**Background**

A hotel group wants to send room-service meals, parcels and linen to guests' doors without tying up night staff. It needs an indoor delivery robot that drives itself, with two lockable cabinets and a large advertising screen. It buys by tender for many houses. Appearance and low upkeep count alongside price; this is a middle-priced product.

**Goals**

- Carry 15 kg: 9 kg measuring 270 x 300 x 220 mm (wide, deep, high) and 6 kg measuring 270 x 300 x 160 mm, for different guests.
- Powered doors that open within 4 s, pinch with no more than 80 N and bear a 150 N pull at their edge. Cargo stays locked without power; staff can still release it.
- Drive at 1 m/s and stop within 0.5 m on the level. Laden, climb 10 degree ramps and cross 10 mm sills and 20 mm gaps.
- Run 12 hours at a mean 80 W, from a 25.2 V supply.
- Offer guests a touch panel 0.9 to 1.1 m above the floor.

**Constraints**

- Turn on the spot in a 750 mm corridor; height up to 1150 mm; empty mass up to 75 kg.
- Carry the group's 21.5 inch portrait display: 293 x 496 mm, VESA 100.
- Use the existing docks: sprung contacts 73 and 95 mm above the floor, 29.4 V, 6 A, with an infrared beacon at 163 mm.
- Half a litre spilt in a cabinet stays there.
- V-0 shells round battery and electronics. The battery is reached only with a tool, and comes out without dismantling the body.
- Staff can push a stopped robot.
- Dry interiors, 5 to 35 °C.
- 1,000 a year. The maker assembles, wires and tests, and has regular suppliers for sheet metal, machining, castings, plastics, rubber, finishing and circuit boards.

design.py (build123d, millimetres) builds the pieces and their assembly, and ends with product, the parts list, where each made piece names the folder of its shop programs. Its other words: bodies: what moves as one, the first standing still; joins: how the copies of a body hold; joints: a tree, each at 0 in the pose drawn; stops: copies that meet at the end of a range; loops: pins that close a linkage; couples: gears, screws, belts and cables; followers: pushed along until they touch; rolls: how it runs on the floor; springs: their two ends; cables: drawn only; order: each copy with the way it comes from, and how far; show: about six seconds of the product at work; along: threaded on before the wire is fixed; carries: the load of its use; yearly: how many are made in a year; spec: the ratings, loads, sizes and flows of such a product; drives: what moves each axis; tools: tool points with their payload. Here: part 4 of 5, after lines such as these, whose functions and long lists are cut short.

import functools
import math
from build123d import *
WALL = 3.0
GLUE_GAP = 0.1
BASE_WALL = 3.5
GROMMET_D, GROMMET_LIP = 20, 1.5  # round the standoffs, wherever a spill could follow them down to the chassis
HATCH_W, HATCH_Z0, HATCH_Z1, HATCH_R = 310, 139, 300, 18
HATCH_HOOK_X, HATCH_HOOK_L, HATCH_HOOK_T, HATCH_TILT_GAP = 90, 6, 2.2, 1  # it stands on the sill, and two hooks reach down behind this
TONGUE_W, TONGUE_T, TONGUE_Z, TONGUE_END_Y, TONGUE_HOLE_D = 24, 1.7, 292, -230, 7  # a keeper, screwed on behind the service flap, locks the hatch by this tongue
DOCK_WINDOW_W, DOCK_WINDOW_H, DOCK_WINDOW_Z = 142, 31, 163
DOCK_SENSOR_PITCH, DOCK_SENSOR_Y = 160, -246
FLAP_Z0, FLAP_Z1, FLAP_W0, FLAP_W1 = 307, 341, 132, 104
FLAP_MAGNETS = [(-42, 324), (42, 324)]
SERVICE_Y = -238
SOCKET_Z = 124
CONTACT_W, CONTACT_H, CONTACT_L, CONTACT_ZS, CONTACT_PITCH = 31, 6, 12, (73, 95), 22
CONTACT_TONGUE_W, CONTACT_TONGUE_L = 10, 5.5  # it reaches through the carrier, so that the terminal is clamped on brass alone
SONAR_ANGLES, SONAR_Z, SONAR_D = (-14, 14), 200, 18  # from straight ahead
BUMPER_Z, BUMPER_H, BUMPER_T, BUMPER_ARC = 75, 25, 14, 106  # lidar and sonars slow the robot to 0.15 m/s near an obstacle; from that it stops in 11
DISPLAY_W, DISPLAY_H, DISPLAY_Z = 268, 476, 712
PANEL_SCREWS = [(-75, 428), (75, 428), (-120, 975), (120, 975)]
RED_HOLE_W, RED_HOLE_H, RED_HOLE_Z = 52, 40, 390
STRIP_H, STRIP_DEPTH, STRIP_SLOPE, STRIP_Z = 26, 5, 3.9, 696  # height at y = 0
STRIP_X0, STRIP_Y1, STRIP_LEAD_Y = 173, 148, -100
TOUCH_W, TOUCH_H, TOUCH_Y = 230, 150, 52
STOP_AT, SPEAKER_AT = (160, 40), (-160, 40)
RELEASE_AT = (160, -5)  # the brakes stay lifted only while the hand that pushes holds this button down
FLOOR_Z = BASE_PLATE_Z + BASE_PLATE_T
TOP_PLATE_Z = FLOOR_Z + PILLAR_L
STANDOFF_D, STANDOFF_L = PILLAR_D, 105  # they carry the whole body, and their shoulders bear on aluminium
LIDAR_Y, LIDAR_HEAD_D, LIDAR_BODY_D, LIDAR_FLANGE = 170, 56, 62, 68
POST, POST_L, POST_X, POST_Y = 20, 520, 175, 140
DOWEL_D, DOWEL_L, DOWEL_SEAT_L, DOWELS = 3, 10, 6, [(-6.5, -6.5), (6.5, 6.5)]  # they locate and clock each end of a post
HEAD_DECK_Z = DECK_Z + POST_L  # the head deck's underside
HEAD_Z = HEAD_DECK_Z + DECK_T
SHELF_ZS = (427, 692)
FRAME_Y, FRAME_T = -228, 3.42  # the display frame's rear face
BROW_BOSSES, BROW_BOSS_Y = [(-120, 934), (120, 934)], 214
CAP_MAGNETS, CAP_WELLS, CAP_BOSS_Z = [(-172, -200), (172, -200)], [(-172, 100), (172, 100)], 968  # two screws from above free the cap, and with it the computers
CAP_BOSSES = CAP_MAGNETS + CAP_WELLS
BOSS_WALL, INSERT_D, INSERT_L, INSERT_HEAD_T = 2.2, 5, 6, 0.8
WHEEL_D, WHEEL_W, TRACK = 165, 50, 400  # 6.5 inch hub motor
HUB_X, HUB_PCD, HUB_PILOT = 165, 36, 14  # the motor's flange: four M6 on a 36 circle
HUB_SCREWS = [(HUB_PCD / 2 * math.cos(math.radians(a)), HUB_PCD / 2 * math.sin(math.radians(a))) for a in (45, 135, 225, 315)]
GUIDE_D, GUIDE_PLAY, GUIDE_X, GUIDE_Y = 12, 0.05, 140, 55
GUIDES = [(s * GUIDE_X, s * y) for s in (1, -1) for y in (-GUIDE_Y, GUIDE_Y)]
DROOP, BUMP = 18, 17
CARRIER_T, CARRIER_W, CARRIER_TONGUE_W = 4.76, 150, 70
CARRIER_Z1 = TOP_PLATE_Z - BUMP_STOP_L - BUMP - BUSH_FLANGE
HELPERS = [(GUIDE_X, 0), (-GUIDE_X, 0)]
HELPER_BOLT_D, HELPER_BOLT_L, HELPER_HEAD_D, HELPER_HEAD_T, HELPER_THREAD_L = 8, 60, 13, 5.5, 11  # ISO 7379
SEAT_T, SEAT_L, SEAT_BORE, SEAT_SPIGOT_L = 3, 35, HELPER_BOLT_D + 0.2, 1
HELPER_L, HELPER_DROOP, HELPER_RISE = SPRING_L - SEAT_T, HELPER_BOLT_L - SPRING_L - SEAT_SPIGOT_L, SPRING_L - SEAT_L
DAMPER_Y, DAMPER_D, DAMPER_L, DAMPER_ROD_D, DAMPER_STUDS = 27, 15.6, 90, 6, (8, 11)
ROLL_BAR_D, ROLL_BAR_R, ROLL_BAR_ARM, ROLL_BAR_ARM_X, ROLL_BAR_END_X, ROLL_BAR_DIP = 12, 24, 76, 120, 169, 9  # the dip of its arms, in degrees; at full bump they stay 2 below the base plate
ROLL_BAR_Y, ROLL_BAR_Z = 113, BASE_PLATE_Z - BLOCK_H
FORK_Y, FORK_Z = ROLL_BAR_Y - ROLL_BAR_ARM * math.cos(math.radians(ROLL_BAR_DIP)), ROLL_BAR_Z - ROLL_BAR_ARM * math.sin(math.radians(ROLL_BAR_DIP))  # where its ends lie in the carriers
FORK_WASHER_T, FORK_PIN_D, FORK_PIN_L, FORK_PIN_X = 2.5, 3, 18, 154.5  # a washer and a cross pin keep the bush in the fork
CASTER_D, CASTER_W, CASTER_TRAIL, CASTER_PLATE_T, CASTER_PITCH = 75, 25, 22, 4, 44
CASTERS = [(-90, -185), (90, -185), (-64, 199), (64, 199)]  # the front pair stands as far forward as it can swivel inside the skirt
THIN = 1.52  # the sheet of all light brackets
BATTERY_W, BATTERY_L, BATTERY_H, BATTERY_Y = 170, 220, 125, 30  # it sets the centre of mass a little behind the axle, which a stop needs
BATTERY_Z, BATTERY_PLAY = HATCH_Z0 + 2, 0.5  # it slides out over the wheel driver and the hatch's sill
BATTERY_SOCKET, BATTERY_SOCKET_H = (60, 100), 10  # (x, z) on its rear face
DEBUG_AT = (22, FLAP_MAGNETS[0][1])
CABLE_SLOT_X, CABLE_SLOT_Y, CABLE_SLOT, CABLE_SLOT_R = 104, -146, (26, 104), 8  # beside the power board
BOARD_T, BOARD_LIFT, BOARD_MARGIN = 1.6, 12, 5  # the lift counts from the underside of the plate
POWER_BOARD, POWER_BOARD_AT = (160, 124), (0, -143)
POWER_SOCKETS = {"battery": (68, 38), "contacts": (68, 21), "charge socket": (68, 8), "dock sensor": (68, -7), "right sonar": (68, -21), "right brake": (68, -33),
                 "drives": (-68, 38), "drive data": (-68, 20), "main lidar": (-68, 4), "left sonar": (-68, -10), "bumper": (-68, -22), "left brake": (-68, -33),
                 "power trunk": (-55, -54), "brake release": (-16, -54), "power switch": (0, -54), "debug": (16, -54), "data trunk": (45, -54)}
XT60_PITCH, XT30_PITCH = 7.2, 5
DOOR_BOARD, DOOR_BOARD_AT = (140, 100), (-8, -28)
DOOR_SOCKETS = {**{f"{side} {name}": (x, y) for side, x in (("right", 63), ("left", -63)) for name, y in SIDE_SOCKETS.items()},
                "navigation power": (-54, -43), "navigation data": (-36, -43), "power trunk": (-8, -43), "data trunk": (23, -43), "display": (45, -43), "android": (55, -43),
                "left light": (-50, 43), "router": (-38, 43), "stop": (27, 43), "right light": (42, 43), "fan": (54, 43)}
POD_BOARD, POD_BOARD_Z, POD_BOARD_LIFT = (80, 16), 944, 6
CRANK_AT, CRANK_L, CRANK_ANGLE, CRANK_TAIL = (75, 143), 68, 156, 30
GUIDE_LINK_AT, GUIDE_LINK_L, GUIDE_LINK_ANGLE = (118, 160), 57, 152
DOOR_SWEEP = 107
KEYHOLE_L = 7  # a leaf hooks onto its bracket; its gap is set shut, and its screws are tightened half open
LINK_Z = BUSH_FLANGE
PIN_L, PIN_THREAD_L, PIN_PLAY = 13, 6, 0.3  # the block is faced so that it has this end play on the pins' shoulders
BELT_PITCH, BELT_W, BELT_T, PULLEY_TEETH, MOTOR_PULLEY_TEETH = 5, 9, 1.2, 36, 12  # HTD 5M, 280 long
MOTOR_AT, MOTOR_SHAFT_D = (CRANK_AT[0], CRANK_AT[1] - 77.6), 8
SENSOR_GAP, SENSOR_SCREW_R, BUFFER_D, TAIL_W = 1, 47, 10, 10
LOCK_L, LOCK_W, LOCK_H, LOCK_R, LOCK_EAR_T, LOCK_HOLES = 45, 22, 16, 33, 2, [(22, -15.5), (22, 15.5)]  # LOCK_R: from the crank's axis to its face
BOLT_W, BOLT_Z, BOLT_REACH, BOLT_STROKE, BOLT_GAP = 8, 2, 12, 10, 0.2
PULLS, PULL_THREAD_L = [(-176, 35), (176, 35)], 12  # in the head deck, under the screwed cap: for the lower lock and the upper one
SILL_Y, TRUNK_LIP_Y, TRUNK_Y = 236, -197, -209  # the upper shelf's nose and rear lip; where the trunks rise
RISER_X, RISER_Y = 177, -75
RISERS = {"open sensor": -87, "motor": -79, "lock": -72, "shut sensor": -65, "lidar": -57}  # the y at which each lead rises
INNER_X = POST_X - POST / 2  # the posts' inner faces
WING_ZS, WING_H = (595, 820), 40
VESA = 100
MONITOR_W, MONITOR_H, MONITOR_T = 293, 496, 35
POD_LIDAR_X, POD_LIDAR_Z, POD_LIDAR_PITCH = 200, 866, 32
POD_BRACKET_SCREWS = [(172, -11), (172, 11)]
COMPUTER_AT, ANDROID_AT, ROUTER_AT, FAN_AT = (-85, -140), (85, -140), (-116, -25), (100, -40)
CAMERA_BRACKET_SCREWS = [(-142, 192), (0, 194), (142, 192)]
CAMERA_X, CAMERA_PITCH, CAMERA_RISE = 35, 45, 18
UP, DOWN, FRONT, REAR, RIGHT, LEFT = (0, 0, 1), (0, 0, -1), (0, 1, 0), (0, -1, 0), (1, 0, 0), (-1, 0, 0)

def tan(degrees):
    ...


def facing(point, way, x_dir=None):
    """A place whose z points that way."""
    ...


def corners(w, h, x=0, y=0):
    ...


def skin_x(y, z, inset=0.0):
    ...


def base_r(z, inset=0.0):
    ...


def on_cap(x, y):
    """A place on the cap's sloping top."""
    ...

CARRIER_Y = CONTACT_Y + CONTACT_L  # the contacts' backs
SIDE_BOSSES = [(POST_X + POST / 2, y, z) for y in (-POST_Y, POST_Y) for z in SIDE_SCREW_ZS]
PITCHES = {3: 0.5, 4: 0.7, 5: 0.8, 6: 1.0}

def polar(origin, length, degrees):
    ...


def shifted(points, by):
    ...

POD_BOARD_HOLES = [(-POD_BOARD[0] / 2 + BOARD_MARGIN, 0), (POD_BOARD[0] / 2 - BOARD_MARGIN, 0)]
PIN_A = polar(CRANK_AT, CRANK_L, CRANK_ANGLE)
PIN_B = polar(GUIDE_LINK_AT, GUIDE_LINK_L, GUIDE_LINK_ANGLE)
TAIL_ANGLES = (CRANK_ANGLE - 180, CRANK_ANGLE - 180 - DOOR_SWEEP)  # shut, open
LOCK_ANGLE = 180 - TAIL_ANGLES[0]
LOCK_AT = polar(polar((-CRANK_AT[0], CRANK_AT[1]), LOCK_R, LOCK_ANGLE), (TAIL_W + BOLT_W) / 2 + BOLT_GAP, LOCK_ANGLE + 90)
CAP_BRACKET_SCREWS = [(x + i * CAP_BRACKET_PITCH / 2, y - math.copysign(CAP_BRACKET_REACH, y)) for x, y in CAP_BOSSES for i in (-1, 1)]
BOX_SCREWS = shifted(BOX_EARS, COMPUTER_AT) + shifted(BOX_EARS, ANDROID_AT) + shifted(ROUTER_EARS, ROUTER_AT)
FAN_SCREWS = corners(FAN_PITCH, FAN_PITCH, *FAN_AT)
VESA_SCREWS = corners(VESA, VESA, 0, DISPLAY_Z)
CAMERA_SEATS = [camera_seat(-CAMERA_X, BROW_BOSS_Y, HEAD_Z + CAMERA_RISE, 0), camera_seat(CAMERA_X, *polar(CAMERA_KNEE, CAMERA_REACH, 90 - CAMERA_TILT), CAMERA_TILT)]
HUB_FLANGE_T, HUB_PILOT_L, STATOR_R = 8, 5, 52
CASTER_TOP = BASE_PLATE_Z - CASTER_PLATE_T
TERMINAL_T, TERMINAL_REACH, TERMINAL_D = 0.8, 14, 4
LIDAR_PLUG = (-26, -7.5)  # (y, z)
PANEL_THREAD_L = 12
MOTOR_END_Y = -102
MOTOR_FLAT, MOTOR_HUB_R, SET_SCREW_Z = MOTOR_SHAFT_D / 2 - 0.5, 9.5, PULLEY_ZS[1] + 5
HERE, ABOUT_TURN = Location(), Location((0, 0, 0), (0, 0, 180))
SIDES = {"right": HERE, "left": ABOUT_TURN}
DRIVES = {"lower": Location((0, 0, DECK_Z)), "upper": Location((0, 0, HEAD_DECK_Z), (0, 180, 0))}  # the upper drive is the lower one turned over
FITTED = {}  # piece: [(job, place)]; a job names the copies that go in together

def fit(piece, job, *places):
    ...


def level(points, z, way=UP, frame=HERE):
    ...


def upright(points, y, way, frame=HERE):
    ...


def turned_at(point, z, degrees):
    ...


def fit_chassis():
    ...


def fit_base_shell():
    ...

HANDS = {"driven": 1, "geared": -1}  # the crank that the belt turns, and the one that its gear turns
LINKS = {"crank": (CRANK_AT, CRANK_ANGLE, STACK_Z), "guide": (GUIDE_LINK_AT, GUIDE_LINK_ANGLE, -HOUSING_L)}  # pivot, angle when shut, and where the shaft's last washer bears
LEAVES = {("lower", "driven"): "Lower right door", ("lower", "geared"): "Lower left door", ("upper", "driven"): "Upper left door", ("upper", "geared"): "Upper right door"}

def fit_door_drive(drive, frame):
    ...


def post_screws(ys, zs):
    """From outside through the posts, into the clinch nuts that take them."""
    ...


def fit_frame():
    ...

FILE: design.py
def fit_head():
    fit("Navigation computer", "computers", Location((*COMPUTER_AT, HEAD_Z)))
    fit("Android computer", "computers", Location((*ANDROID_AT, HEAD_Z)))
    fit("Router", "computers", Location((*ROUTER_AT, HEAD_Z)))
    fit("Fan", "computers", Location((*FAN_AT, HEAD_Z)))
    fit("Button screw M4x6", "computer screws", *level(BOX_SCREWS, HEAD_Z + 2))
    fit("Button screw M4x20", "computer screws", *level(FAN_SCREWS, HEAD_Z + 15))
    for side, turn in SIDES.items():
        seat = turn * facing((POD_LIDAR_X + THIN, 0, POD_LIDAR_Z), RIGHT, FRONT)
        light = turn * facing((POD_LIDAR_X, 0, POD_BOARD_Z), RIGHT, FRONT)
        fit("Pod bracket", f"{side} pod bracket", turn)
        fit("Side lidar", f"{side} lidar", seat)
        fit("Button screw M3x6", f"{side} lidar screws", *level(corners(POD_LIDAR_PITCH, POD_LIDAR_PITCH), -THIN, DOWN, seat))
        fit("Board standoff M3x6", f"{side} light standoffs", *level(POD_BOARD_HOLES, 0, UP, light))
        fit("Pod light board", f"{side} light", light * Location((0, 0, POD_BOARD_LIFT)))
        fit("Button screw M3x6", f"{side} light screws", *level(POD_BOARD_HOLES, POD_BOARD_LIFT + BOARD_T, UP, light))
        fit("Button screw M4x6", "pod bracket screws", *level(POD_BRACKET_SCREWS, HEAD_Z + THIN, UP, turn))
    for piece in ("Camera bracket", "Brow", "Camera window", "Cap"):
        fit(piece, piece, HERE)
    fit("Depth camera", "cameras", *[seat.location for seat in CAMERA_SEATS])
    fit("Button screw M3x6", "camera screws", *[at for seat in CAMERA_SEATS for at in level([(-CAMERA_PITCH / 2, 0), (CAMERA_PITCH / 2, 0)], -THIN, DOWN, seat.location)])
    fit("Insert M4", "brow inserts", *upright(BROW_BOSSES, BROW_BOSS_Y, REAR))
    fit("Button screw M4x6", "brow screws", *upright(BROW_BOSSES, BROW_BOSS_Y - THIN, REAR))
    fit("Button screw M4x6", "camera bracket screws", *level(CAMERA_BRACKET_SCREWS, HEAD_Z + THIN))
    fit("Cap bracket", "cap brackets", *[turned_at((x, y), HEAD_Z, 0 if y > 0 else 180) for x, y in CAP_BOSSES])
    fit("Button screw M4x6", "cap bracket screws", *level(CAP_BRACKET_SCREWS, HEAD_Z + THIN))
    fit("Magnet", "cap magnets", *level(CAP_MAGNETS, CAP_BOSS_Z))
    fit("Clinch nut M4", "cap nuts", *level(CAP_WELLS, CAP_BOSS_Z - THIN, DOWN))
    fit("Button screw M4x8", "cap screws", *level(CAP_WELLS, CAP_BOSS_Z + WALL))
    fit("Touchscreen", "touchscreen", on_cap(0, TOUCH_Y))
    fit("Stop button", "stop button", on_cap(*STOP_AT))
    fit("Panel nut", "stop nut", on_cap(*STOP_AT) * Location((0, 0, -WALL), (180, 0, 0)))
    fit("Push button", "release button", on_cap(*RELEASE_AT))
    fit("Panel nut", "release nut", on_cap(*RELEASE_AT) * Location((0, 0, -WALL), (180, 0, 0)))
    fit("Lock pull", "pulls", *level(PULLS, HEAD_Z))
    fit("Speaker", "speaker", on_cap(*SPEAKER_AT) * Location((0, 0, -WALL - GLUE_GAP)))


def fit_body_shells():
    screen = facing((0, FRAME_Y, DISPLAY_Z), REAR, RIGHT)
    wings = post_screws([-POST_Y], WING_ZS)
    for piece in ("Display frame", "Rear panel", "Red cover"):
        fit(piece, piece, HERE)
    fit("Clinch nut M5", "wing nuts", *[at * Location((0, 0, -POST - FRAME_T), (180, 0, 0)) for at in wings])
    fit("Countersunk screw M5x25", "wing screws", *wings)
    fit("Display", "display", screen)
    fit("Display glass", "display", screen)
    fit("Display gasket", "gasket", screen * Location((0, 0, MONITOR_T)))
    fit("Button screw M4x10", "display screws", *upright(VESA_SCREWS, FRAME_Y + FRAME_T, FRONT))
    fit("Insert M4", "panel inserts", *upright(PANEL_SCREWS, FRAME_Y, FRONT))
    fit("Button screw M4x8", "panel screws", *upright(PANEL_SCREWS, FRAME_Y + FRAME_T, FRONT))
    fit("Push button", "power switch", *upright([(0, RED_HOLE_Z)], FRAME_Y, REAR))
    fit("Panel nut", "switch nut", *upright([(0, RED_HOLE_Z)], FRAME_Y + FRAME_T, FRONT))
    for side, s in (("right", 1), ("left", -1)):
        for piece in ("shell", "pod window", "pod lens", "LED tape", "strip lens", "edge seal"):
            fit(f"{side.title()} {piece}", f"{side} {piece}", HERE)
        fit("Headed insert M4", f"{side} inserts", *[facing((s * x, y, z), (-s, 0, 0)) for x, y, z in SIDE_BOSSES])
        fit("Flange screw M4x25", f"{side} shell screws", *[facing((s * INNER_X, y, z), (-s, 0, 0)) for _, y, z in SIDE_BOSSES])


fit_chassis()
fit_base_shell()
for name, place in DRIVES.items():
    fit_door_drive(name, place)
fit_frame()
fit_head()
fit_body_shells()


def copies(piece, shape):
    return [place * shape for _, place in FITTED[piece]]


def fitted(*jobs, of=""):
    """The names and places of the copies of these jobs."""
    return [(f"{piece}-{k}", place) for piece, rows in FITTED.items() for k, (job, place) in enumerate(rows, 1) if job in jobs and of in piece]


def named(*jobs, of=""):
    return [name for name, _ in fitted(*jobs, of=of)]


def one(job, of=""):
    return named(job, of=of)[0]


# ================================================================ the order of assembly
# All screws of the running gear and of the door drives go in with medium threadlocker.
# The screws of pillars and standoffs take 8 N m. Narrow shoulders stand on the top plate at the guide rods, whose screws take 4, and at the helpers, whose nuts take 2.5.
def way_of(place, sign=1):
    return [round(sign * v, 4) + 0 for v in Plane(place).z_dir]


def put(job, way, travel):
    return [{"put": named(job), "from": list(way), "travel": travel}]


def drive_in(job, travel=30, sign=1):
    """Screws, nuts, bushes and inserts go in along their own axes; those of one direction in one step."""
    ways = {tuple(way_of(place, sign)) for _, place in fitted(job)}
    return [{"put": [name for name, place in fitted(job) if tuple(way_of(place, sign)) == way], "from": list(way), "travel": travel} for way in sorted(ways)]


def first(job):
    return [{"put": named(job)}]


def group(name, steps, way, travel):
    return [{"group": name, "steps": steps}, {"put": [f"@{name}"], "from": list(way), "travel": travel}]


def chassis_steps():
    steps = first("base plate") + put("pillars", UP, 20) + drive_in("lower pillar screws") + put("droop stops", UP, 190) + put("dampers", UP, 15)
    for side, turn in SIDES.items():
        out = RIGHT if side == "right" else LEFT
        steps += group(f"{side} wheel unit", first(f"{side} carrier") + drive_in(f"{side} guide bushes", 15, -1) + put(f"{side} motor", out, 20) + drive_in(f"{side} hub screws"), UP, 300)
    bar = first("roll bar") + drive_in("fork pins", 20) + drive_in("fork washers", 20) + drive_in("fork bushes", 15) + put("upper blocks", UP, 15)
    steps += drive_in("damper nuts", 15) + group("bar unit", bar, FRONT, 40) + put("lower blocks", DOWN, 20) + drive_in("block screws", 40)
    for k in range(1, len(CASTERS) + 1):
        steps += put(f"caster {k}", DOWN, 30)
    steps += drive_in("caster screws") + put("springs", UP, 110) + put("bump stops", UP, 100) + put("tray", UP, 40) + put("tray pad", REAR, 20)
    steps += group("arch", first("strap") + drive_in("strap nuts", 10), UP, 200) + drive_in("strap screws") + drive_in("strap clips", 5) + put("wheel driver", UP, 200) + drive_in("driver screws")
    lid = first("top plate") + drive_in("Power board standoffs", 20, -1) + put("grommets", UP, 12) + put("strikes", DOWN, 20) + drive_in("strike screws")
    lid += put("standoffs", UP, 20) + drive_in("lower standoff screws") + put("main lidar", DOWN, 70) + drive_in("lidar screws")
    lid += put("helper springs", DOWN, 20) + put("helper seats", DOWN, 50) + drive_in("helper bolts", 80) + drive_in("helper nuts", 15)
    steps += group("chassis top", lid, UP, 160) + drive_in("upper pillar screws")
    steps += group("service panel", first("service bracket") + drive_in("keeper nut", 10) + put("debug socket", REAR, 30) + drive_in("debug nut"), UP, 60) + drive_in("service screws")
    return steps + put("Power board", UP, 30) + drive_in("Power board screws")


def base_shell_steps():
    shell = first("Base shell") + put("Rub ring", UP, 320) + drive_in("base inserts", 15) + put("standoff grommets", UP, 8) + put("lidar seal", FRONT, 140)
    shell += put("Contact carrier", FRONT, 30) + put("contacts", REAR, 30) + drive_in("contact screws")
    shell += drive_in("terminals", 15) + drive_in("terminal washers", 15) + drive_in("terminal screws")
    shell += put("charge socket", REAR, 30) + drive_in("socket nut") + drive_in("sonars") + put("Bumper edge", FRONT, 30)
    return group("skirt", shell, UP, 400) + drive_in("base screws", 20)

def door_drive_steps(drive):
    links, gears = way_of(DRIVES[drive]), way_of(DRIVES[drive], -1)
    arms = [f"{drive} {hand} {link}" for hand in HANDS for link in LINKS]
    steps = first(f"{drive} deck") + drive_in("Door board standoffs", 20, -1) * (drive == "upper") + [step for arm in arms for step in put(f"{arm} housing", gears, 30)] + drive_in(f"{drive} housing screws")
    steps += group(f"{drive} motor unit", first(f"{drive} motor") + put(f"{drive} motor pulley", gears, 30) + drive_in(f"{drive} set screw", 10), links, 45) + drive_in(f"{drive} motor screws")
    for arm in arms:
        steps += put(f"{arm} near bearing", links, 15) + put(f"{arm} shaft", links, 50) + put(f"{arm} spacer", gears, 40) + put(f"{arm} far bearing", gears, 30)
        steps += put(arm, links, 15) + put(f"{arm} washer", links, 10) + drive_in(f"{arm} screw")
    for job in (f"{drive} {hand}" for hand in HANDS):
        steps += put(f"{job} guide end washer", gears, 10) + drive_in(f"{job} guide end screw") + put(f"{job} pulley", gears, 30)
        steps += group(f"{job} coupler", first(f"{job} block") + drive_in(f"{job} bushes", 15, -1), links, 15) + drive_in(f"{job} crank pin") + drive_in(f"{job} guide pin")
    steps += (group("guard unit", first("guard") + drive_in("guard nuts", 10), DOWN, 50) + drive_in("guard screws")) * (drive == "lower")
    steps += [{"put": named(f"{drive} belt"), "in_place": "wound"}]  # slipped over both pulleys, and tightened by the motor's slots
    for job in (f"{drive} {hand}" for hand in HANDS):
        moulding = [{"put": named(f"{job} gear", of="hub")}, {"put": named(f"{job} gear", of="Door"), "from": gears, "travel": 20}]  # in the mould
        steps += group(f"{job} gear wheel", moulding, gears, 20) + put(f"{job} crank end washer", gears, 10) + drive_in(f"{job} crank end screw")
    steps += put(f"{drive} sensors", links, 15) + drive_in(f"{drive} sensor screws") + drive_in(f"{drive} buffers", 15)
    return steps + put(f"{drive} lock", links, 20) + drive_in(f"{drive} lock screws")


def frame_steps():
    steps = door_drive_steps("lower")
    for k, post in enumerate(named("posts")):
        dowels = [{"put": named(f"{end} dowels")[2 * k:2 * k + 2], "from": list(way), "travel": 15} for end, way in (("lower", DOWN), ("upper", UP))]
        steps += group(f"post {k + 1}", [{"put": [post]}, *dowels], UP, 20)
    steps += drive_in("lower post screws")
    for drive in DRIVES:
        steps += group(f"{drive} shelf unit", first(f"{drive} shelf") + drive_in(f"{drive} shelf nuts", 10) + put(f"{drive} feet", UP, 10), UP, 520) + drive_in(f"{drive} shelf screws")
        steps += drive_in(f"{drive} riser clips")
    steps = group("frame", steps + drive_in("trunk clip"), UP, 60) + drive_in("upper standoff screws") + drive_in("roof screws", 20)
    return steps + group("head deck", door_drive_steps("upper"), UP, 60) + drive_in("upper post screws")


def head_steps():
    steps = [{"put": named("cap brackets")[:len(CAP_MAGNETS)], "from": list(UP), "travel": 20}]
    for bracket, nut in zip(named("cap brackets")[len(CAP_MAGNETS):], named("cap nuts")):
        steps += group(f"{bracket} unit", [{"put": [bracket]}, {"put": [nut], "from": list(DOWN), "travel": 10}], UP, 20)
    steps += drive_in("cap bracket screws") + drive_in("pulls", 20) + put("Door board", UP, 30) + drive_in("Door board screws") + put("computers", UP, 60) + drive_in("computer screws")
    for side, out in (("right", RIGHT), ("left", LEFT)):
        unit = first(f"{side} pod bracket") + drive_in(f"{side} light standoffs", 15, -1) + put(f"{side} lidar", out, 20) + drive_in(f"{side} lidar screws") + put(f"{side} light", out, 20) + drive_in(f"{side} light screws")
        steps += group(f"{side} pod unit", unit, UP, 130)
    brow = first("Camera bracket") + drive_in("cameras", 20) + drive_in("camera screws")
    brow += group("brow shell", first("Brow") + drive_in("brow inserts", 15) + put("Camera window", FRONT, 15), FRONT, 100) + drive_in("brow screws")
    return steps + drive_in("pod bracket screws") + group("face", brow, FRONT, 100) + drive_in("camera bracket screws")


def body_steps():
    back = first("Display frame") + drive_in("wing nuts", 10) + put("power switch", REAR, 30) + drive_in("switch nut") + put("display", REAR, 20) + drive_in("display screws") + put("gasket", REAR, 15)
    back += group("bezel", first("Rear panel") + drive_in("panel inserts", 15), REAR, 80) + drive_in("panel screws")
    steps = group("back", back, REAR, 130) + drive_in("wing screws")
    for side, out in (("right", RIGHT), ("left", LEFT)):
        shell = first(f"{side} shell") + drive_in(f"{side} inserts", 15) + put(f"{side} pod window", DOWN, 75) + put(f"{side} pod lens", out, 40) + put(f"{side} LED tape", out, 45) + put(f"{side} strip lens", out, 45)
        steps += group(f"{side} side", shell, out, 130) + drive_in(f"{side} shell screws")
    cap = first("Cap") + put("cap magnets", DOWN, 10) + drive_in("touchscreen", 20) + drive_in("stop button", 35) + drive_in("stop nut") + drive_in("speaker", 20, -1)
    cap += drive_in("release button") + drive_in("release nut")
    steps += group("lid", cap, UP, 80) + drive_in("cap screws")
    for drive in DRIVES:
        steps += group(f"{drive} cabinet", first(f"{drive} liner") + put(f"{drive} sill", UP, 20), FRONT, 450) + drive_in(f"{drive} liner screws")
    steps += put("door stop", FRONT, 20) + put("right edge seal", FRONT, 30) + put("left edge seal", FRONT, 30)
    for job in (" ".join(key) for key in LEAVES):
        steps += put(f"{job} bracket", FRONT, 120) + drive_in(f"{job} bracket screws")
    for key, piece in LEAVES.items():
        job = " ".join(key)
        steps += [{"group": f"{job} door", "steps": first(f"{job} leaf") + drive_in(f"{job} leaf inserts", 15) + drive_in(f"{job} leaf screws")},
                  {"put": [f"@{job} door"], "path": [[KEYHOLE_L if "right" in piece else -KEYHOLE_L, 0, 0], [0, 120, 0]]}]
    steps += put("battery", REAR, 480) + group("clamp bar", first("battery bar") + put("bar pad", FRONT, 20), REAR, 250) + drive_in("bar screws")
    hatch = first("Battery hatch") + put("hatch magnets", FRONT, 10) + drive_in("hatch inserts", 15) + put("Dock window", REAR, 15) + put("dock sensor", FRONT, 20) + drive_in("dock sensor screws")
    tilt = {"at": [0, -base_r(HATCH_Z0), HATCH_Z0], "axis": list(RIGHT), "angle": 20}
    steps += [{"group": "hatch", "steps": hatch}, {"put": ["@hatch"], "turn": tilt, "path": [[0, 0, HATCH_HOOK_L], [0, -90, 0]]}]
    steps += [{"put": named("keeper"), "path": [[0, 0, FLAP_Z0 - TONGUE_Z + 4.5], [0, -50, 0]]}] + drive_in("keeper screw")
    return steps + group("flap", first("Service flap") + put("flap magnets", FRONT, 10), REAR, 40) + put("Red cover", REAR, 20)


# ================================================================ bodies, joints and joins
def xyz(place):
    return [round(v, 4) for v in place.position]


def hinge(name, on, moves, at, axis, **more):
    return {"name": name, "type": "hinge", "on": on, "moves": moves, "at": list(at), "axis": list(axis), **more}


BODIES = {"frame": named("base plate")}
JOINTS, LOOPS, COUPLES, FOLLOWERS, STOPS, SPRINGS, MOTORS, WHEELS = [], [], [], [], [], [], [], []
for n, (side, s) in enumerate((("right", 1), ("left", -1))):
    axle, ride, helper, seat = (s * TRACK / 2, 0, WHEEL_D / 2), f"{side} suspension", f"{side} helper", named("helper seats")[n]
    stator, tyre = one(f"{side} motor", "stator"), one(f"{side} motor", "wheel")
    rods = [k for k, (x, _) in enumerate(GUIDES) if x * s > 0]
    bushes = named(f"{side} guide bushes")
    BODIES[f"{side} carrier"] = named(f"{side} carrier", f"{side} guide bushes", f"{side} hub screws") + [stator, named("dampers", of="rod")[n], named("damper nuts")[n]]
    BODIES[f"{side} wheel"], BODIES[helper] = [tyre], [seat]
    JOINTS += [{"name": ride, "type": "slide", "on": "frame", "moves": f"{side} carrier", "at": [s * GUIDE_X, 0, CARRIER_Z1], "axis": list(UP), "range": [-DROOP, BUMP]},
               hinge(f"{side} wheel", f"{side} carrier", f"{side} wheel", axle, LEFT)]
    STOPS += [{"joint": ride, "at": -DROOP, "between": [bushes[0], named("droop stops")[rods[0]]]}, {"joint": ride, "at": BUMP, "between": [bushes[2], named("bump stops")[rods[0]]]}]
    SPRINGS += [{"copy": named("springs")[k], "from": [f"{side} carrier", [*GUIDES[k], CARRIER_Z1]], "to": ["frame", [*GUIDES[k], TOP_PLATE_Z]]} for k in rods]
    JOINTS.append({"name": helper, "type": "slide", "on": "frame", "moves": helper, "at": [*HELPERS[n], CARRIER_Z1], "axis": list(UP), "range": [-HELPER_DROOP, HELPER_RISE]})
    STOPS += [{"joint": helper, "at": -HELPER_DROOP, "between": [seat, named("helper bolts")[n]]}, {"joint": helper, "at": HELPER_RISE, "between": [seat, one("top plate")]}]
    FOLLOWERS.append({"joint": helper, "between": [seat, one(f"{side} carrier")], "toward": -1})
    SPRINGS.append({"copy": named("helper springs")[n], "from": [helper, [*HELPERS[n], CARRIER_Z1 + SEAT_T]], "to": ["frame", [*HELPERS[n], TOP_PLATE_Z]]})
    MOTORS.append({"joint": f"{side} wheel", "by": [stator, tyre], "rated": 5, "peak": 12, "speed": 180 * 6, "brake": True})
    WHEELS.append([f"{side} wheel", tyre])
BODIES["roll bar"] = named("roll bar", "fork bushes", "fork washers", "fork pins")
JOINTS.append(hinge("roll bar", "frame", "roll bar", (0, ROLL_BAR_Y, ROLL_BAR_Z), RIGHT,
                    range=[round(math.degrees(math.asin((ROLL_BAR_Z - FORK_Z - rise) / ROLL_BAR_ARM)) - ROLL_BAR_DIP, 2) for rise in (BUMP, -DROOP)]))
LOOPS += [{"between": [f"{side} carrier", "roll bar"], "type": "slot", "at": [s * (HUB_X - CARRIER_T / 2), FORK_Y, FORK_Z], "axis": list(RIGHT), "along": list(FRONT)} for side, s in (("right", 1), ("left", -1))]
for k, (x, y) in enumerate(CASTERS, 1):
    BODIES[f"caster {k} fork"], BODIES[f"caster {k} wheel"] = named(f"caster {k}", of="fork"), named(f"caster {k}", of="wheel")
    JOINTS += [hinge(f"caster {k} swivel", "frame", f"caster {k} fork", (x, y, CASTER_TOP), UP), hinge(f"caster {k} roll", f"caster {k} fork", f"caster {k} wheel", (x, y - CASTER_TRAIL, CASTER_D / 2), LEFT)]
    WHEELS.append([f"caster {k} roll", one(f"caster {k}", "wheel")])
BODIES["service flap"] = named("Service flap", "flap magnets")
JOINTS.append({"name": "service flap", "type": "slide", "on": "frame", "moves": "service flap", "at": [0, SERVICE_Y, FLAP_MAGNETS[0][1]], "axis": list(REAR), "range": [0, 60], "loose": True,
               "holds_by": [one("flap magnets"), one("service bracket")]})
BODIES["red cover"] = named("Red cover")  # pulled off by its tab to reach the power button
JOINTS.append({"name": "red cover", "type": "slide", "on": "frame", "moves": "red cover", "at": [0, FRAME_Y, RED_HOLE_Z], "axis": list(REAR), "range": [0, 30], "loose": True,
               "holds_by": [one("Red cover"), one("Rear panel")]})
for drive, frame in DRIVES.items():
    axis, lock = way_of(frame, -1), f"{drive} lock"
    spot = lambda point, s=1: xyz(frame * Location((s * point[0], point[1], LINK_Z)))
    for hand, s in HANDS.items():
        job = f"{drive} {hand}"
        on_shaft = lambda arm: named(arm, *[f"{arm} {part}" for part in ("shaft", "spacer", "washer", "screw", "end washer", "end screw", "pin")]) + named(f"{arm} near bearing", f"{arm} far bearing", of="inner")
        BODIES[f"{job} crank"] = on_shaft(f"{job} crank") + named(f"{job} pulley", f"{job} gear")
        BODIES[f"{job} guide link"] = on_shaft(f"{job} guide")
        BODIES[f"{job} leaf"] = named(*[f"{job} {part}" for part in ("leaf", "leaf inserts", "leaf screws", "bracket", "bracket screws", "block", "bushes")])
        JOINTS += [hinge(f"{drive} doors", "frame", f"{job} crank", spot(CRANK_AT), axis, range=[0, DOOR_SWEEP], after={lock: BOLT_STROKE}) if s > 0 else hinge(f"{job} crank", "frame", f"{job} crank", spot(CRANK_AT, s), axis),
                   hinge(f"{job} leaf", f"{job} crank", f"{job} leaf", spot(PIN_A, s), axis), hinge(f"{job} guide link", "frame", f"{job} guide link", spot(GUIDE_LINK_AT, s), axis)]
        LOOPS.append({"between": [f"{job} leaf", f"{job} guide link"], "at": spot(PIN_B, s), "axis": axis})
    case, shaft = named(f"{drive} motor")
    BODIES[f"{drive} motor shaft"] = [shaft] + named(f"{drive} motor pulley", f"{drive} set screw")
    JOINTS.append(hinge(f"{drive} motor", "frame", f"{drive} motor shaft", spot(MOTOR_AT), axis))
    COUPLES += [{"follows": f"{drive} geared crank", "drive": f"{drive} doors", "ratio": -1, "between": [one(f"{drive} geared gear", "Door"), one(f"{drive} driven gear", "Door")]},
                {"follows": f"{drive} motor", "drive": f"{drive} doors", "ratio": PULLEY_TEETH / MOTOR_PULLEY_TEETH, "between": [one(f"{drive} motor pulley"), one(f"{drive} driven pulley")], "belt": one(f"{drive} belt")}]
    # 0.75 N m and 18 rpm at the motor, through the belt's 3 to 1; the bridge limits it to that. A finger takes 57 N at a leaf's outer edge and 28 N between the leaves.
    MOTORS.append({"joint": f"{drive} doors", "by": [case, shaft], "rated": 2, "peak": 2, "speed": 36})
    (housing, place), (bolt, _) = fitted(lock)
    BODIES[f"{drive} bolt"] = [bolt]
    JOINTS.append({"name": lock, "type": "slide", "on": "frame", "moves": f"{drive} bolt", "at": xyz(place * Location((0, 0, BOLT_Z + BOLT_W / 2))), "axis": way_of(place * Location((0, 0, 0), (0, 90, 0))),
                   "range": [0, BOLT_STROKE]})
    STOPS += [{"joint": lock, "at": end, "between": [bolt, housing]} for end in (0, BOLT_STROKE)]
    MOTORS.append({"joint": lock, "by": [housing, bolt], "rated": 5, "peak": 5, "speed": 100})


def joined(job, host, how, of=""):
    return [[name, one(host), how] for name in named(job, of=of)]


def all_joins():
    table = [("Power board standoffs", "top plate", "press"), ("Door board standoffs", "upper deck", "press"), ("wing nuts", "Display frame", "press"), ("guard nuts", "guard", "press"),
             ("fork pins", "roll bar", "press"), ("keeper nut", "service bracket", "press"), ("lidar seal", "Base shell", "glue"),
             ("strap nuts", "strap", "press"), ("strap clips", "strap", "glue"), ("tray pad", "tray", "glue"), ("bar pad", "battery bar", "glue"),
             ("trunk clip", "upper shelf", "glue"), ("door stop", "upper shelf", "clamp"),
             ("base inserts", "Base shell", "press"), ("sonars", "Base shell", "glue"), ("Rub ring", "Base shell", "glue"), ("Bumper edge", "Base shell", "glue"), ("Contact carrier", "Base shell", "glue"),
             ("hatch magnets", "Battery hatch", "glue"), ("hatch inserts", "Battery hatch", "press"), ("Dock window", "Battery hatch", "glue"), ("flap magnets", "Service flap", "glue"),
             ("panel inserts", "Rear panel", "press"), ("gasket", "display", "glue"),
             ("brow inserts", "Brow", "press"), ("Camera window", "Brow", "glue"), ("cap magnets", "Cap", "glue"), ("touchscreen", "Cap", "glue"), ("speaker", "Cap", "glue")]
    for side in SIDES:
        table += [(f"{side} guide bushes", f"{side} carrier", "snap"), (f"{side} light standoffs", f"{side} pod bracket", "press"), (f"{side} inserts", f"{side} shell", "press")]
        table += [(f"{side} {piece}", f"{side} shell", "glue") for piece in ("pod window", "pod lens", "LED tape", "strip lens", "edge seal")]
    for drive in DRIVES:
        table += [(f"{drive} shelf nuts", f"{drive} shelf", "press"), (f"{drive} feet", f"{drive} shelf", "glue"), (f"{drive} riser clips", f"{drive} shelf", "glue"), (f"{drive} sill", f"{drive} liner", "glue")]
    joins = [join for row in table for join in joined(*row)]
    for job in (" ".join(key) for key in LEAVES):
        joins += joined(f"{job} bushes", f"{job} block", "press") + joined(f"{job} leaf inserts", f"{job} leaf", "press") + [[one(f"{job} gear", "Door"), one(f"{job} gear", "hub"), "overmould"]]
        joins += joined(f"{job} crank", f"{job} crank shaft", "press")
        for arm in (f"{job} {link}" for link in LINKS):
            joins += [[ring, one(f"{arm} {host}"), "press"] for host, of in (("housing", "outer"), ("shaft", "inner")) for ring in named(f"{arm} near bearing", f"{arm} far bearing", of=of)]
    brackets = named("cap brackets")
    joins += [[dowel, named("posts")[k // len(DOWELS)], "press"] for end in DRIVES for k, dowel in enumerate(named(f"{end} dowels"))]
    joins += [[nut, bracket, "press"] for nut, bracket in zip(named("cap nuts"), brackets[len(CAP_MAGNETS):])]
    joins += [[magnet, steel, "magnet"] for magnet, steel in [*zip(named("hatch magnets"), named("strikes")), *zip(named("cap magnets"), brackets)]]
    return joins + [[stop, rod, "press"] for job in ("droop stops", "bump stops") for stop, rod in zip(named(job), named("pillars", of="Guide rod"))]


# ================================================================ cables
def lead(d, finish, *points, rides=(), bend=3.5):
    """A cable through its corners, each rounded to a bend of so many diameters where the legs allow. The first corners ride on the bodies named."""
    path, bodies = [Vector(p) for p in points], [*rides, *["frame"] * len(points)]
    ways, legs = [(b - a).normalized() for a, b in zip(path, path[1:])], [(b - a).length for a, b in zip(path, path[1:])]
    wanted = [0, *[bend * d * tan(a.get_angle(b) / 2) for a, b in zip(ways, ways[1:])], 0]
    room = [min(1, (leg - 0.5) / (a + b + 1e-9)) for leg, a, b in zip(legs, wanted, wanted[1:])]
    marks = [(bodies[0], path[0], ways[0])]
    for k in range(1, len(path) - 1):
        back = wanted[k] * min(room[k - 1:k + 1])
        marks += [(bodies[k], path[k] - ways[k - 1] * back, ways[k - 1]), (bodies[k], path[k] + ways[k] * back, ways[k])]
    marks.append(("frame", path[-1], ways[-1]))
    return {"d": d, "finish": finish, "through": [[body, [round(v, 2) for v in at], [round(v, 3) + 0 for v in way]] for body, at, way in marks]}


LIVE, RETURN, SIGNAL = "red rubber", "black rubber", "grey rubber"
TWIN_D = 1.6
ARCH_Z = 332  # where leads turn over the power board
BOWDEN_BEND, BOWDEN_LOOP = 10, 82  # a release cable's bend radius, in diameters; the width of the loop in which the upper one hangs beside its cabinet


def twin(apart, *points):
    """A red and a black core side by side."""
    return [lead(TWIN_D, finish, *[Vector(p) + Vector(apart) * way for p in points]) for finish, way in ((LIVE, -1), (RETURN, 1))]


def from_power_board(socket, z=ARCH_Z, shift=0.0):
    x, y = shifted([POWER_SOCKETS[socket]], POWER_BOARD_AT)[0]
    return [(x, y + shift, TOP_PLATE_Z + BOARD_LIFT + BOARD_T), (x, y + shift, z)]


def down_the_slot(socket, z, shift=0.0, out=-4):
    """From a side of the power board, over its edge and down through the top plate."""
    start = from_power_board(socket, shift=shift)
    x, y = math.copysign(CABLE_SLOT_X + out, start[0][0]), start[0][1]
    return [*start, (x, y, ARCH_Z), (x, y, z)]


def to_door_board(socket, z):
    x, y = shifted([DOOR_SOCKETS[socket]], DOOR_BOARD_AT)[0]
    return [(x, y, z), (x, y, HEAD_DECK_Z + BOARD_LIFT + BOARD_T)]


def base_leads():
    """All but the two that are unplugged for it keep out of the battery's way to the hatch. Each plug has 30 of room."""
    pack_x, pack_y, pack_z = BATTERY_SOCKET[0], BATTERY_Y - BATTERY_L / 2 - BATTERY_SOCKET_H, BATTERY_Z + BATTERY_SOCKET[1]
    into_driver = lambda x, y, z: [(x, y, z), (x, y, FLOOR_Z + 18), (math.copysign(65, x), y, FLOOR_Z + 18)]
    terminal_y, plug_y, plug_z, leads = CARRIER_Y + CONTACT_TONGUE_L + TERMINAL_D / 2 - 0.2, LIDAR_Y + LIDAR_PLUG[0], TOP_PLATE_Z + LIDAR_PLUG[1], []
    for finish, way, contact_z in ((LIVE, 1, CONTACT_ZS[1]), (RETURN, -1, CONTACT_ZS[0])):
        core, x, low = way * XT60_PITCH / 2, 62 - 6 * way, 120 - 3 * way
        to_pack = down_the_slot("battery", pack_z - core, core, -8)
        leads += [lead(4, finish, *to_pack, *[(x, y, pack_z - core) for x, y in ((to_pack[-1][0], pack_y - 50), (pack_x, pack_y - 50), (pack_x, pack_y))]),
                  lead(4, finish, *down_the_slot("drives", 200, core, -8), *into_driver(-96, core - 140, 160)),
                  lead(3, finish, *down_the_slot("contacts", low, way * XT30_PITCH / 2, -1), (103, -215, low), (x, -250, low), (x, -250, contact_z),
                       (30, terminal_y, contact_z), (TERMINAL_REACH, terminal_y, contact_z))]
    leads += [lead(4, RETURN, *down_the_slot("charge socket", 131, out=-1), (103, -208, 131), (0, -208, SOCKET_Z), (0, 18 - base_r(SOCKET_Z - 11), SOCKET_Z)),
              lead(4, SIGNAL, *down_the_slot("dock sensor", 258, out=-1), (103, -236, 258), (55, -242, 258), (20, -220, 205), (20, -220, DOCK_WINDOW_Z), (20, DOCK_SENSOR_Y + 8, DOCK_WINDOW_Z)),
              lead(4, SIGNAL, *down_the_slot("drive data", 200, out=-8), *into_driver(-96, -160, 160)),
              lead(3, SIGNAL, *down_the_slot("bumper", 234, out=4), (-108, 190, 234), (-108, 200, 160), (-70, 240, 160), (0, 252, 160), (0, 252, BUMPER_Z + BUMPER_H / 2),
                   (0, base_r(BUMPER_Z) + GLUE_GAP, BUMPER_Z + BUMPER_H / 2)),
              lead(3, SIGNAL, *down_the_slot("main lidar", 256, out=4), (-108, 88, 256), (-108, 112, plug_z), (0, 112, plug_z), (0, plug_y, plug_z)),
              lead(3, RETURN, *from_power_board("power switch", 340), (0, -170, 355), (0, -170, RED_HOLE_Z - 4), (0, FRAME_Y + 22, RED_HOLE_Z - 4))]
    leads.append(lead(3, SIGNAL, *from_power_board("debug", DEBUG_AT[1]), (DEBUG_AT[0], SERVICE_Y + 18, DEBUG_AT[1])))
    for (side, s), angle in zip((("left", -1), ("right", 1)), SONAR_ANGLES):
        behind = lambda depth, z: (*polar((0, 0), base_r(SONAR_Z - 11) - depth, 90 - angle), z)
        from_axle = lambda y, z: [(s * (HUB_X - HUB_PILOT_L), y, WHEEL_D / 2), (s * 138, y, WHEEL_D / 2), (s * 138, y, z)]
        leads += [lead(3, SIGNAL, *down_the_slot(f"{side} sonar", 245, out=4), (s * 108, 195, 245), behind(32, 245), behind(32, SONAR_Z), behind(18, SONAR_Z)),
                  lead(6, RETURN, *from_axle(-1, 170), (s * 114, -55, 185), *into_driver(s * 114, -108, 185), rides=[f"{side} carrier"] * 3),
                  lead(3, RETURN, *from_axle(4, 195), (s * 111, -40, 205), *down_the_slot(f"{side} brake", 205, out=7)[::-1], rides=[f"{side} carrier"] * 3)]
    return leads


def body_leads():
    top = HEAD_Z + 36
    leads = [lead(d, finish, *from_power_board(trunk, 345), (x, TRUNK_Y, SHELF_ZS[0]), (x, TRUNK_Y, 975), *to_door_board(trunk, 975)) for trunk, d, finish, x in (("power trunk", 8, RETURN, -10), ("data trunk", 7, SIGNAL, 10))]
    for (side, other, s), frame, pull in zip((("right", "left", 1), ("left", "right", -1)), DRIVES.values(), PULLS):
        rise = lambda name: [(s * RISER_X, RISERS[name], top), *to_door_board(f"{side} {name}", top)]
        on_deck = lambda z, *points: [(frame * Location((x, y, z))).position for x, y in points]
        to_riser = lambda name, x, way=1: [(x, RISERS[name]), (way * RISER_X, RISERS[name])]
        behind_lock = lambda y, *reaches: [polar(polar(LOCK_AT, LOCK_L + reach, LOCK_ANGLE), y, LOCK_ANGLE + 90) for reach in reaches]
        (shut, shut_bend), (opened, open_bend) = [[polar(CRANK_AT, SENSOR_SCREW_R + r, a) for r in (7, 24)] for a in TAIL_ANGLES]
        (lock_port, lock_bend), bowden = behind_lock(5, 0, 12), on_deck(LOCK_H / 2, *behind_lock(-5, 0, 26))
        loop_y, loop_z = pull[1] - BOWDEN_LOOP, bowden[-1].Z - BOWDEN_LOOP
        under_pull = [(*pull, bowden[-1].Z)] if s > 0 else [(bowden[-1].X, loop_y, bowden[-1].Z), (bowden[-1].X, loop_y, loop_z), (*pull, loop_z)]
        tape_z, lidar_x = STRIP_Z + STRIP_LEAD_Y * tan(STRIP_SLOPE), s * (POD_LIDAR_X + 8)
        leads += [lead(2.5, SIGNAL, *on_deck(4, shut, shut_bend, *to_riser("shut sensor", shut_bend[0])), *rise("shut sensor")),
                  lead(2.5, SIGNAL, *on_deck(4, opened, open_bend, *to_riser("open sensor", open_bend[0])), *rise("open sensor")),
                  lead(4, RETURN, *on_deck(12.5, (MOTOR_AT[0], MOTOR_AT[1] + MOTOR_END_Y), *to_riser("motor", MOTOR_AT[0])), *rise("motor")),
                  lead(3, RETURN, *on_deck(LOCK_H / 2, lock_port, lock_bend, *to_riser("lock", lock_bend[0], -1)), (-s * RISER_X, RISERS["lock"], top), *to_door_board(f"{other} lock", top)),
                  lead(4, SIGNAL, *bowden, *under_pull, (*pull, HEAD_Z - PULL_THREAD_L), bend=BOWDEN_BEND),
                  lead(3, SIGNAL, (lidar_x, -21, POD_LIDAR_Z), (lidar_x, -48, POD_LIDAR_Z), (s * RISER_X, RISERS["lidar"], POD_LIDAR_Z), *rise("lidar")),
                  lead(2.5, LIVE, (s * skin_x(STRIP_LEAD_Y, tape_z, STRIP_DEPTH - GLUE_GAP), STRIP_LEAD_Y, tape_z), (s * RISER_X, STRIP_LEAD_Y, tape_z), (s * RISER_X, STRIP_LEAD_Y, top), (s * 143, -82, top), *to_door_board(f"{side} tape", top)),
                  lead(2, LIVE, (s * (POD_LIDAR_X + POD_BOARD_LIFT), 0, POD_BOARD_Z), (s * 180, 0, POD_BOARD_Z), (s * 140, 22, top - 4), *to_door_board(f"{side} light", top - 4))]
    return leads


def head_leads():
    """Each plug has 30 of room."""
    on_top = lambda x, y, height, z: [(x, y, HEAD_Z + height), (x, y, z)]
    under_cap = lambda at, x, y, z: (on_cap(*at) * Location((x, y, z))).position
    low, video, high = HEAD_Z + 14, HEAD_Z + 27, HEAD_Z + 78
    leads = [lead(3, finish, *on_top(x, -100, 45, high), *to_door_board(socket, high)) for socket, finish, x in (("navigation power", LIVE, -76), ("navigation data", SIGNAL, -62))]
    leads += [lead(3, LIVE, *on_top(47, -105, 22, 980), *to_door_board("android", 980)),
              lead(3, LIVE, (22, FRAME_Y, low), (22, -192, low), (22, -192, 968), *to_door_board("display", 968)),
              lead(2.5, LIVE, *on_top(ROUTER_AT[0], 3, 22, 980), *to_door_board("router", 980)),
              *twin((1.25, 0.8, 0), (85, FAN_AT[1] + 30, HEAD_Z + 10), (85, 2, HEAD_Z + 10), (85, 2, 949), *to_door_board("fan", 949)),
              lead(3, LIVE, under_cap(STOP_AT, 0, 0, -28), under_cap(STOP_AT, 0, 0, -44), (60, 36, 955), *to_door_board("stop", 955)),
              lead(3, RETURN, under_cap(RELEASE_AT, 0, 0, -22), under_cap(RELEASE_AT, 0, 0, -34), (135, -100, 967), (135, TRUNK_Y - 8, 967), (0, TRUNK_Y - 8, 967), (0, TRUNK_Y - 8, SHELF_ZS[0]),
                   (0, -195, 410), *from_power_board("brake release", 370)[::-1]),
              lead(5, RETURN, (60, FRAME_Y, video), (60, -178, video), (60, -178, 995), *on_top(60, -128, 22, 995)[::-1]),
              lead(4, SIGNAL, (ROUTER_AT[0] - 28, -35, low), (-192, -35, low), (-192, -122, low), (COMPUTER_AT[0] - 56, -122, low)),
              lead(4, SIGNAL, *on_top(-45, -165, 45, 1012), *on_top(42, -165, 22, 1012)[::-1]),
              lead(4, RETURN, *on_top(100, -110, 22, 996), under_cap((0, TOUCH_Y), 100, -TOUCH_H / 2, -5.5)),
              *twin((0, 1.1, 0), *on_top(72, -110, 22, 964), (-110, 40, 968), under_cap(SPEAKER_AT, 40, 0, -18), under_cap(SPEAKER_AT, 21, 0, -18))]
    for seat, s, x in zip(CAMERA_SEATS, (-1, 1), (-46, -36)):
        port, bend = [seat.location * Location((s * reach, 0, 5.5)) for reach in (30, 46)]
        leads.append(lead(3.5, RETURN, port.position, bend.position, (s * 81, 182, 938), (s * 10, 172, 938), (s * 10, 45, 938), (s * 10, 32, 976), *on_top(x, -100, 45, high)[::-1]))
    return leads


# Rails, from the 25.2 V pack through the power board's 20 A fuse and current sensor; both fuses are pulled from the battery hatch:
#   drive 25.2 V 16 A, through two 30 A relays in series, the second with a precharge resistor: wheel driver (2 x 5 A rated, 12 A peak in the phases), by the 4 mm pair
#   system 25.2 V 7.5 A, by the power trunk to the door board: its converters, the two locks (0.35 A each, while a bolt is drawn), and through the stop button's second contact its two bridges (2 x 0.21 A)
#   12 V 2.6 A of 3, door board: navigation computer (which feeds the cameras), Android computer (which feeds touchscreen and speaker)
#   12 V 2.3 A of 3, door board: display, router, LED tapes, pod lights, fan, door sensors
#   5 V 3 A on each board: main lidar, sonars and dock sensor below; side lidars and door encoders above; and 3.3 V for each controller
# Hub motors, with their Hall sensors and encoders: wheel driver, one 6 mm lead each; it takes its orders by RS485, and has an enable input and a brake output
# Wheel brakes, 2 x 0.25 A: power board, one 3 mm lead each; either the driver's brake output or the release button lifts them
# Brake release: a momentary button on the cap, by its own lead beside the trunks, fed straight from the pack through a 1.1 A fuse; let go, the brakes close. A hand charger feeds it too
# Power: the momentary button under the red cover starts the converters, and the power board's controller then keeps them on. It lets go at a second press, or with a tenth of the charge left
# Door motors with encoders, and the shut and open sensors: the door board's bridges and inputs; the right riser serves the lower doors, the left one the upper. What a leaf pushed by hand generates
#   returns to the pack through a diode, and a 33 V clamp backs that
# Locks, with their bolt switches: the door board's switches and inputs, each by the other riser. A cabinet counts as shut when the sensor sees the driven crank and the bolt has dropped behind the geared one.
#   Without power they stay locked; a Bowden cable leads from each to its pull under the cap
# Bumper: its 8k2 end resistor is watched by a window comparator, which lies in the stop relay's circuit, and by the controller. Pressed (under 8 k), shorted, cut or unplugged, it stops the robot
# Stop: the button (by the data trunk) or the bumper drops a self-holding relay, without firmware. The driver loses its enable and ramps down at 1.5 m/s2, or with 6.8 N m; a capacitor lets both
#   drive relays drop a second later, and the spring brakes hold. The button also cuts the door motors; the locks stay locked. Only a restart on the touchscreen sets the relay again,
#   after the controller has read the loop and the voltage behind each drive relay
# Charging 29.4 V 6 A, each way through two low-drop transistor switches that act as diodes: the socket directly, the contacts through a relay that closes when the dock sensor sees the dock
# Each lead ends in a keyed plug, or at a contact in a ring terminal; it is drawn to the foot of its socket, without the plug.
CABLES = base_leads() + body_leads() + head_leads()

# ================================================================ pieces
WHITE, BLACK, GREEN, STEEL, ZINC, ALUMINIUM = "#f3f0ea paint", "black plastic", "#22e8b0 plastic", "dark grey paint", "zinc steel", "aluminium"

MADE = [
    ("ABS V0", WHITE, "Base shell, Battery hatch, Service flap, Right shell, Left shell, Rear panel, Brow"),  # all that encloses the pack and the boards is flame-retardant
    ("ABS V0", WHITE, "Lower right door, Lower left door, Upper right door, Upper left door"),
    ("ABS V0", "light grey plastic", "Lower liner, Upper liner"),
    ("PC-ABS V0", "light grey plastic", "Contact carrier"),
    ("PC-ABS V0", BLACK, "Cap"),
    ("PC V0", BLACK, "Dock window"),  # dyed to pass infrared only, as the next
    ("PC V0", BLACK, "Camera window, Right pod window, Left pod window"),
    ("PC V0", GREEN, "Right pod lens, Left pod lens, Right strip lens, Left strip lens"),
    ("silicone", "#b80c12 plastic", "Red cover"),
    ("rubber EPDM", "#1620c4 plastic", "Rub ring"),
    ("rubber EPDM", "black rubber", "Droop stop, Bump stop, Liner sill"),
    ("foam", "dark grey plastic", "Battery pad, Display gasket"),
    ("acetal (POM)", "white plastic", "Door gear, Helper seat"),
    ("mild steel S235", STEEL, "Base plate, Wheel carrier"),
    ("structural steel S355", ZINC, "Roll bar"),
    ("free-cutting steel 11SMnPb30", ZINC, "Pillar, Standoff"),
    ("steel C45", ZINC, "Crank, Guide link, Gear hub"),
    ("steel C45", "blackened steel", "Crank shaft, Guide shaft"),
    ("steel DC01", ZINC, "Battery tray, Battery strap, Battery bar, Gear guard, Hatch strike, Hatch keeper, Service bracket, Cap bracket, Pod bracket, Camera bracket"),
    ("aluminium 5052-H32", ALUMINIUM, "Top plate, Display frame, Lower deck, Head deck, Lower shelf, Upper shelf, Right door bracket, Left door bracket"),
    ("aluminium 6061-T6", ALUMINIUM, "Post, Bearing housing, Shaft spacer, Gear spacer, Pin block"),
    ("stainless steel 303", "stainless steel", "Guide rod"),
    ("brass C360", "nickel", "Charging contact"),
    ("spring steel", "blackened steel", "Suspension spring, Helper spring"),
    ("FR4", "green plastic", "Power board, Door board, Pod light board"),
]


def tapped(points, d, z0, z1):
    return [{"male": False, "d": d, "pitch": PITCHES[d], "from": [x, y, z0], "to": [x, y, z1]} for x, y in points]


def stud(d, pitch, length):
    return [{"male": True, "d": d, "pitch": pitch, "from": [0, 0, 0], "to": [0, 0, -length]}]


def unit(name, grams, finish, material="ABS", **more):
    return {"bought": name, "grams": grams, "finish": finish, "material": material, **more}


# Laden on 10 degrees a wheel takes 6.7 N m to climb, which is over its rating and under its peak, and 5.7 N m to hold.
HUB_MOTOR = "6.5 inch brushless hub motor 24 V 5 N m with 4096 count encoder, Hall sensors, 8 N m spring-applied brake and tyre"
CASTER = "swivel plate caster 75 mm, polyurethane wheel, ball races"
DOOR_MOTOR = "right-angle planetary gear motor 24 V 5 W 18 rpm 0.75 N m, back-drivable, with encoder"
DOOR_LOCK = "fail-secure solenoid latch bolt 24 V 8 W, stroke 10, holds 1500 N, with bolt switch and release lever"
DAMPER = "hydraulic damper 15 mm, stroke 50, 1200 N s/m inward and free outward, M5 studs"
MONITOR = "21.5 inch open-frame LCD monitor 1920 x 1080, 12 V 18 W, VESA 100"
PANEL_THREAD = stud(16, 1, PANEL_THREAD_L)
BOUGHT = {
    "Hub motor stator": unit(HUB_MOTOR, 1200, "aluminium", "aluminium 6061-T6", threads=tapped(HUB_SCREWS, 6, 0, HUB_FLANGE_T)),
    "Hub motor wheel": unit(HUB_MOTOR, 1300, "black rubber", "aluminium 6061-T6"),
    "Caster plate": unit(CASTER, 150, ZINC, "mild steel S235"),
    "Caster fork": unit(CASTER, 135, "black paint", "mild steel S235"),
    "Caster wheel": unit(CASTER, 110, BLACK, "PA6"),
    "Guide bush": unit("slit polymer clip bearing 12 x 14 x 9, flanged", 0.7, "dark grey plastic", "PA6"),
    "Pin bush": unit("flanged steel-backed PTFE plain bearing 10 x 12 x 12", 4, ZINC, "mild steel S235"),
    "Fork bush": unit("flanged polymer plain bearing 12 x 14 x 9", 0.8, "dark grey plastic", "PA6"),
    "Fork washer": {"bought": "ISO7089 M12"},
    "Spring pin": unit(f"slotted spring pin ISO 8752 {FORK_PIN_D}x{FORK_PIN_L}", 0.6, "blackened steel", "spring steel"),
    "Damper body": unit(DAMPER, 70, "black paint", "mild steel S235", threads=stud(5, 0.8, DAMPER_STUDS[0])),
    "Damper rod": unit(DAMPER, 23, "chrome", "steel C45", threads=[{"male": True, "d": 5, "pitch": 0.8, "from": [0, 0, 0], "to": [0, 0, DAMPER_STUDS[1]]}]),
    "Helper bolt": unit(f"shoulder screw ISO 7379 {HELPER_BOLT_D} x {HELPER_BOLT_L}, M6", 31, "blackened steel", "alloy steel 42CrMo4", threads=stud(6, 1, HELPER_THREAD_L)),
    "Nut M5": {"bought": "ISO4032 M5"},
    "Nut M6": {"bought": "ISO4032 M6"},
    "Standoff grommet": unit(f"push-in rubber grommet {STANDOFF_D} x {GROMMET_D} x {BASE_WALL}", 1.7, "black rubber", "rubber EPDM"),
    "Lidar seal": unit("self-adhesive rubber sealing washer 54 x 68 x 2", 3, "black rubber", "rubber EPDM"),
    "Bar block": unit("half of a split polymer bearing block for a 12 mm shaft", 11, BLACK, "PA6"),
    "Ring terminal": unit("crimp ring terminal M3, tinned copper", 0.8, "nickel", "copper"),
    "Right edge seal": unit("self-adhesive sponge rubber lip seal 10 x 5", 12, "light grey plastic", "rubber EPDM"),
    "Left edge seal": unit("self-adhesive sponge rubber lip seal 10 x 5, left", 12, "light grey plastic", "rubber EPDM"),
    "Slot grommet": unit(f"oblong rubber grommet {CABLE_SLOT[0]} x {CABLE_SLOT[1]}", 9, "black rubber", "rubber EPDM"),
    "Cable clip": unit("self-adhesive wire saddle 38 x 22", 3, "white plastic", "PA6"),
    "Door stop": unit("self-gripping rubber edge trim clip 12 x 12, 100 long", 14, "black rubber", "rubber EPDM"),
    "Battery": unit("lithium-ion battery pack 7S 25.2 V 45 Ah with protection board and thermistor", 6500, "#2070d0 plastic"),
    "Wheel driver": unit("two-channel hub motor servo driver 24 V 15 A with enable input and brake output, RS485", 430, "black paint", "aluminium 6061-T6"),
    "Main lidar": unit("2D time-of-flight lidar 25 m, 5 V 2 W", 190, BLACK, "PC"),
    "Side lidar": unit("time-of-flight lidar 12 m, 5 V 1 W", 50, BLACK, "PC", threads=tapped(corners(POD_LIDAR_PITCH, POD_LIDAR_PITCH), 3, 0, 7)),
    "Depth camera": unit("depth camera module, USB 5 V 1.5 W", 20, BLACK, threads=tapped([(-CAMERA_PITCH / 2, 0), (CAMERA_PITCH / 2, 0)], 3, 0, 7)),
    "Sonar": unit("ultrasonic sensor 5 V, RS485", 12, BLACK),
    "Bumper edge": unit("pressure-sensitive safety edge 25 x 14 with 8k2 end resistor, self-adhesive", 130, "dark grey plastic", "rubber EPDM"),
    "Dock sensor": unit("infrared docking receiver 5 V", 30, BLACK),
    "Charge socket": unit("charging socket 16 mm, two poles, 10 A", 18, "nickel", "brass C360", threads=PANEL_THREAD),
    "Debug socket": unit("USB-C panel socket 16 mm", 10, BLACK, threads=PANEL_THREAD),
    "Push button": unit("momentary push button switch 16 mm 36 V 2 A", 15, "stainless steel", "stainless steel 304", threads=PANEL_THREAD),
    "Stop button": unit("emergency stop switch 16 mm, two normally closed contacts, 30 V 2 A", 25, "#d01010 plastic", "PA6", threads=PANEL_THREAD),
    "Panel nut": unit("panel nut M16x1", 2, "nickel", "brass C360", threads=[{"male": False, "d": 16, "pitch": 1, "from": [0, 0, 0], "to": [0, 0, 3]}]),
    "Door motor": unit(DOOR_MOTOR, 235, "zinc steel", "zinc"),
    "Door motor shaft": unit(DOOR_MOTOR, 21, "steel", "steel C45"),
    "Motor pulley": unit("HTD 5M timing pulley 12 teeth, flanged, bore 8", 13, ALUMINIUM, "aluminium 6061-T6", threads=[{"male": False, "d": 4, "pitch": 0.7, "from": [MOTOR_SHAFT_D / 2, 0, SET_SCREW_Z], "to": [MOTOR_HUB_R, 0, SET_SCREW_Z]}]),
    "Crank pulley": unit("HTD 5M timing pulley 36 teeth, bore 12 with two flats", 68, ALUMINIUM, "aluminium 6061-T6"),
    "Door belt": unit("HTD 5M timing belt 280 x 9", 9, "black rubber", "rubber CR"),
    "Door sensor": unit("inductive proximity sensor 8 x 8, 12 V", 6, "#e08020 plastic"),
    "Door buffer": unit("rubber buffer 10 x 8 with M3 stud", 2, "black rubber", "rubber NR", threads=stud(3, 0.5, 4)),
    "Door lock": unit(DOOR_LOCK, 80, ZINC, "mild steel S235"),
    "Lock bolt": unit(DOOR_LOCK, 10, "steel", "steel C45"),
    "Lock pull": unit("Bowden release pull with knob, M6 bush", 12, "#d01010 plastic", "brass C360", threads=stud(6, 1, PULL_THREAD_L)),
    "Link pin": unit("shoulder screw 10 x 13, M6, low head, class 12.9", 14, "blackened steel", "alloy steel 42CrMo4", threads=stud(6, 1, PIN_THREAD_L)),
    "Dowel": {"bought": f"ISO2338 {DOWEL_D}x{DOWEL_L}"},
    "Wave washer M3": {"bought": "DIN137 M3"},
    "Shaft washer": unit("washer ISO 7093 M5", 1.5, ZINC, "mild steel S235"),
    "Display": unit(MONITOR, 3200, "dark grey paint", "steel DC01", threads=tapped(corners(VESA, VESA), 4, 0, 9)),
    "Display glass": unit(MONITOR, 900, "#9ff6f8 plastic", "glass"),
    "Touchscreen": unit("10.1 inch capacitive touchscreen 12 V 4 W", 480, BLACK, "glass"),
    "Navigation computer": unit("embedded computer 12 V 15 W with heat sink and fan", 620, "black paint", "aluminium 6061-T6"),
    "Android computer": unit("Android player with two display outputs and amplifier, 12 V 6 W", 280, "dark grey paint", "aluminium 6061-T6"),
    "Router": unit("Wi-Fi and 4G router 12 V 3 W with two aerials", 150, BLACK, "aluminium 6061-T6"),
    "Fan": unit("fan 60 x 15, 12 V 1 W", 35, BLACK, "PBT-GF30"),
    "Speaker": unit("box loudspeaker 4 ohm 3 W", 45, BLACK),
    "Right LED tape": unit("LED tape 12 V 2 W, 60 a metre, self-adhesive", 6, "white plastic", "PET"),
    "Left LED tape": unit("LED tape 12 V 2 W, 60 a metre, self-adhesive, left", 6, "white plastic", "PET"),
    "Bearing inner ring": {"bought": "BEARING 6001"},
    "Bearing outer ring": {"bought": "BEARING 6001"},
    "Insert M4": {"bought": f"INSERT M4x{INSERT_L}"},
    "Headed insert M4": unit("headed brass heat-set insert M4", 0.6, "brass", "brass C360", threads=tapped([(0, 0)], 4, 0, -INSERT_HEAD_T - INSERT_L)),
    "Clinch nut M4": {"bought": "CLINCH M4"},
    "Clinch nut M5": {"bought": "CLINCH M5"},
    "Board standoff M3x12": {"bought": f"STANDOFF M3x{BOARD_LIFT}"},
    "Board standoff M3x6": {"bought": f"STANDOFF M3x{POD_BOARD_LIFT}"},
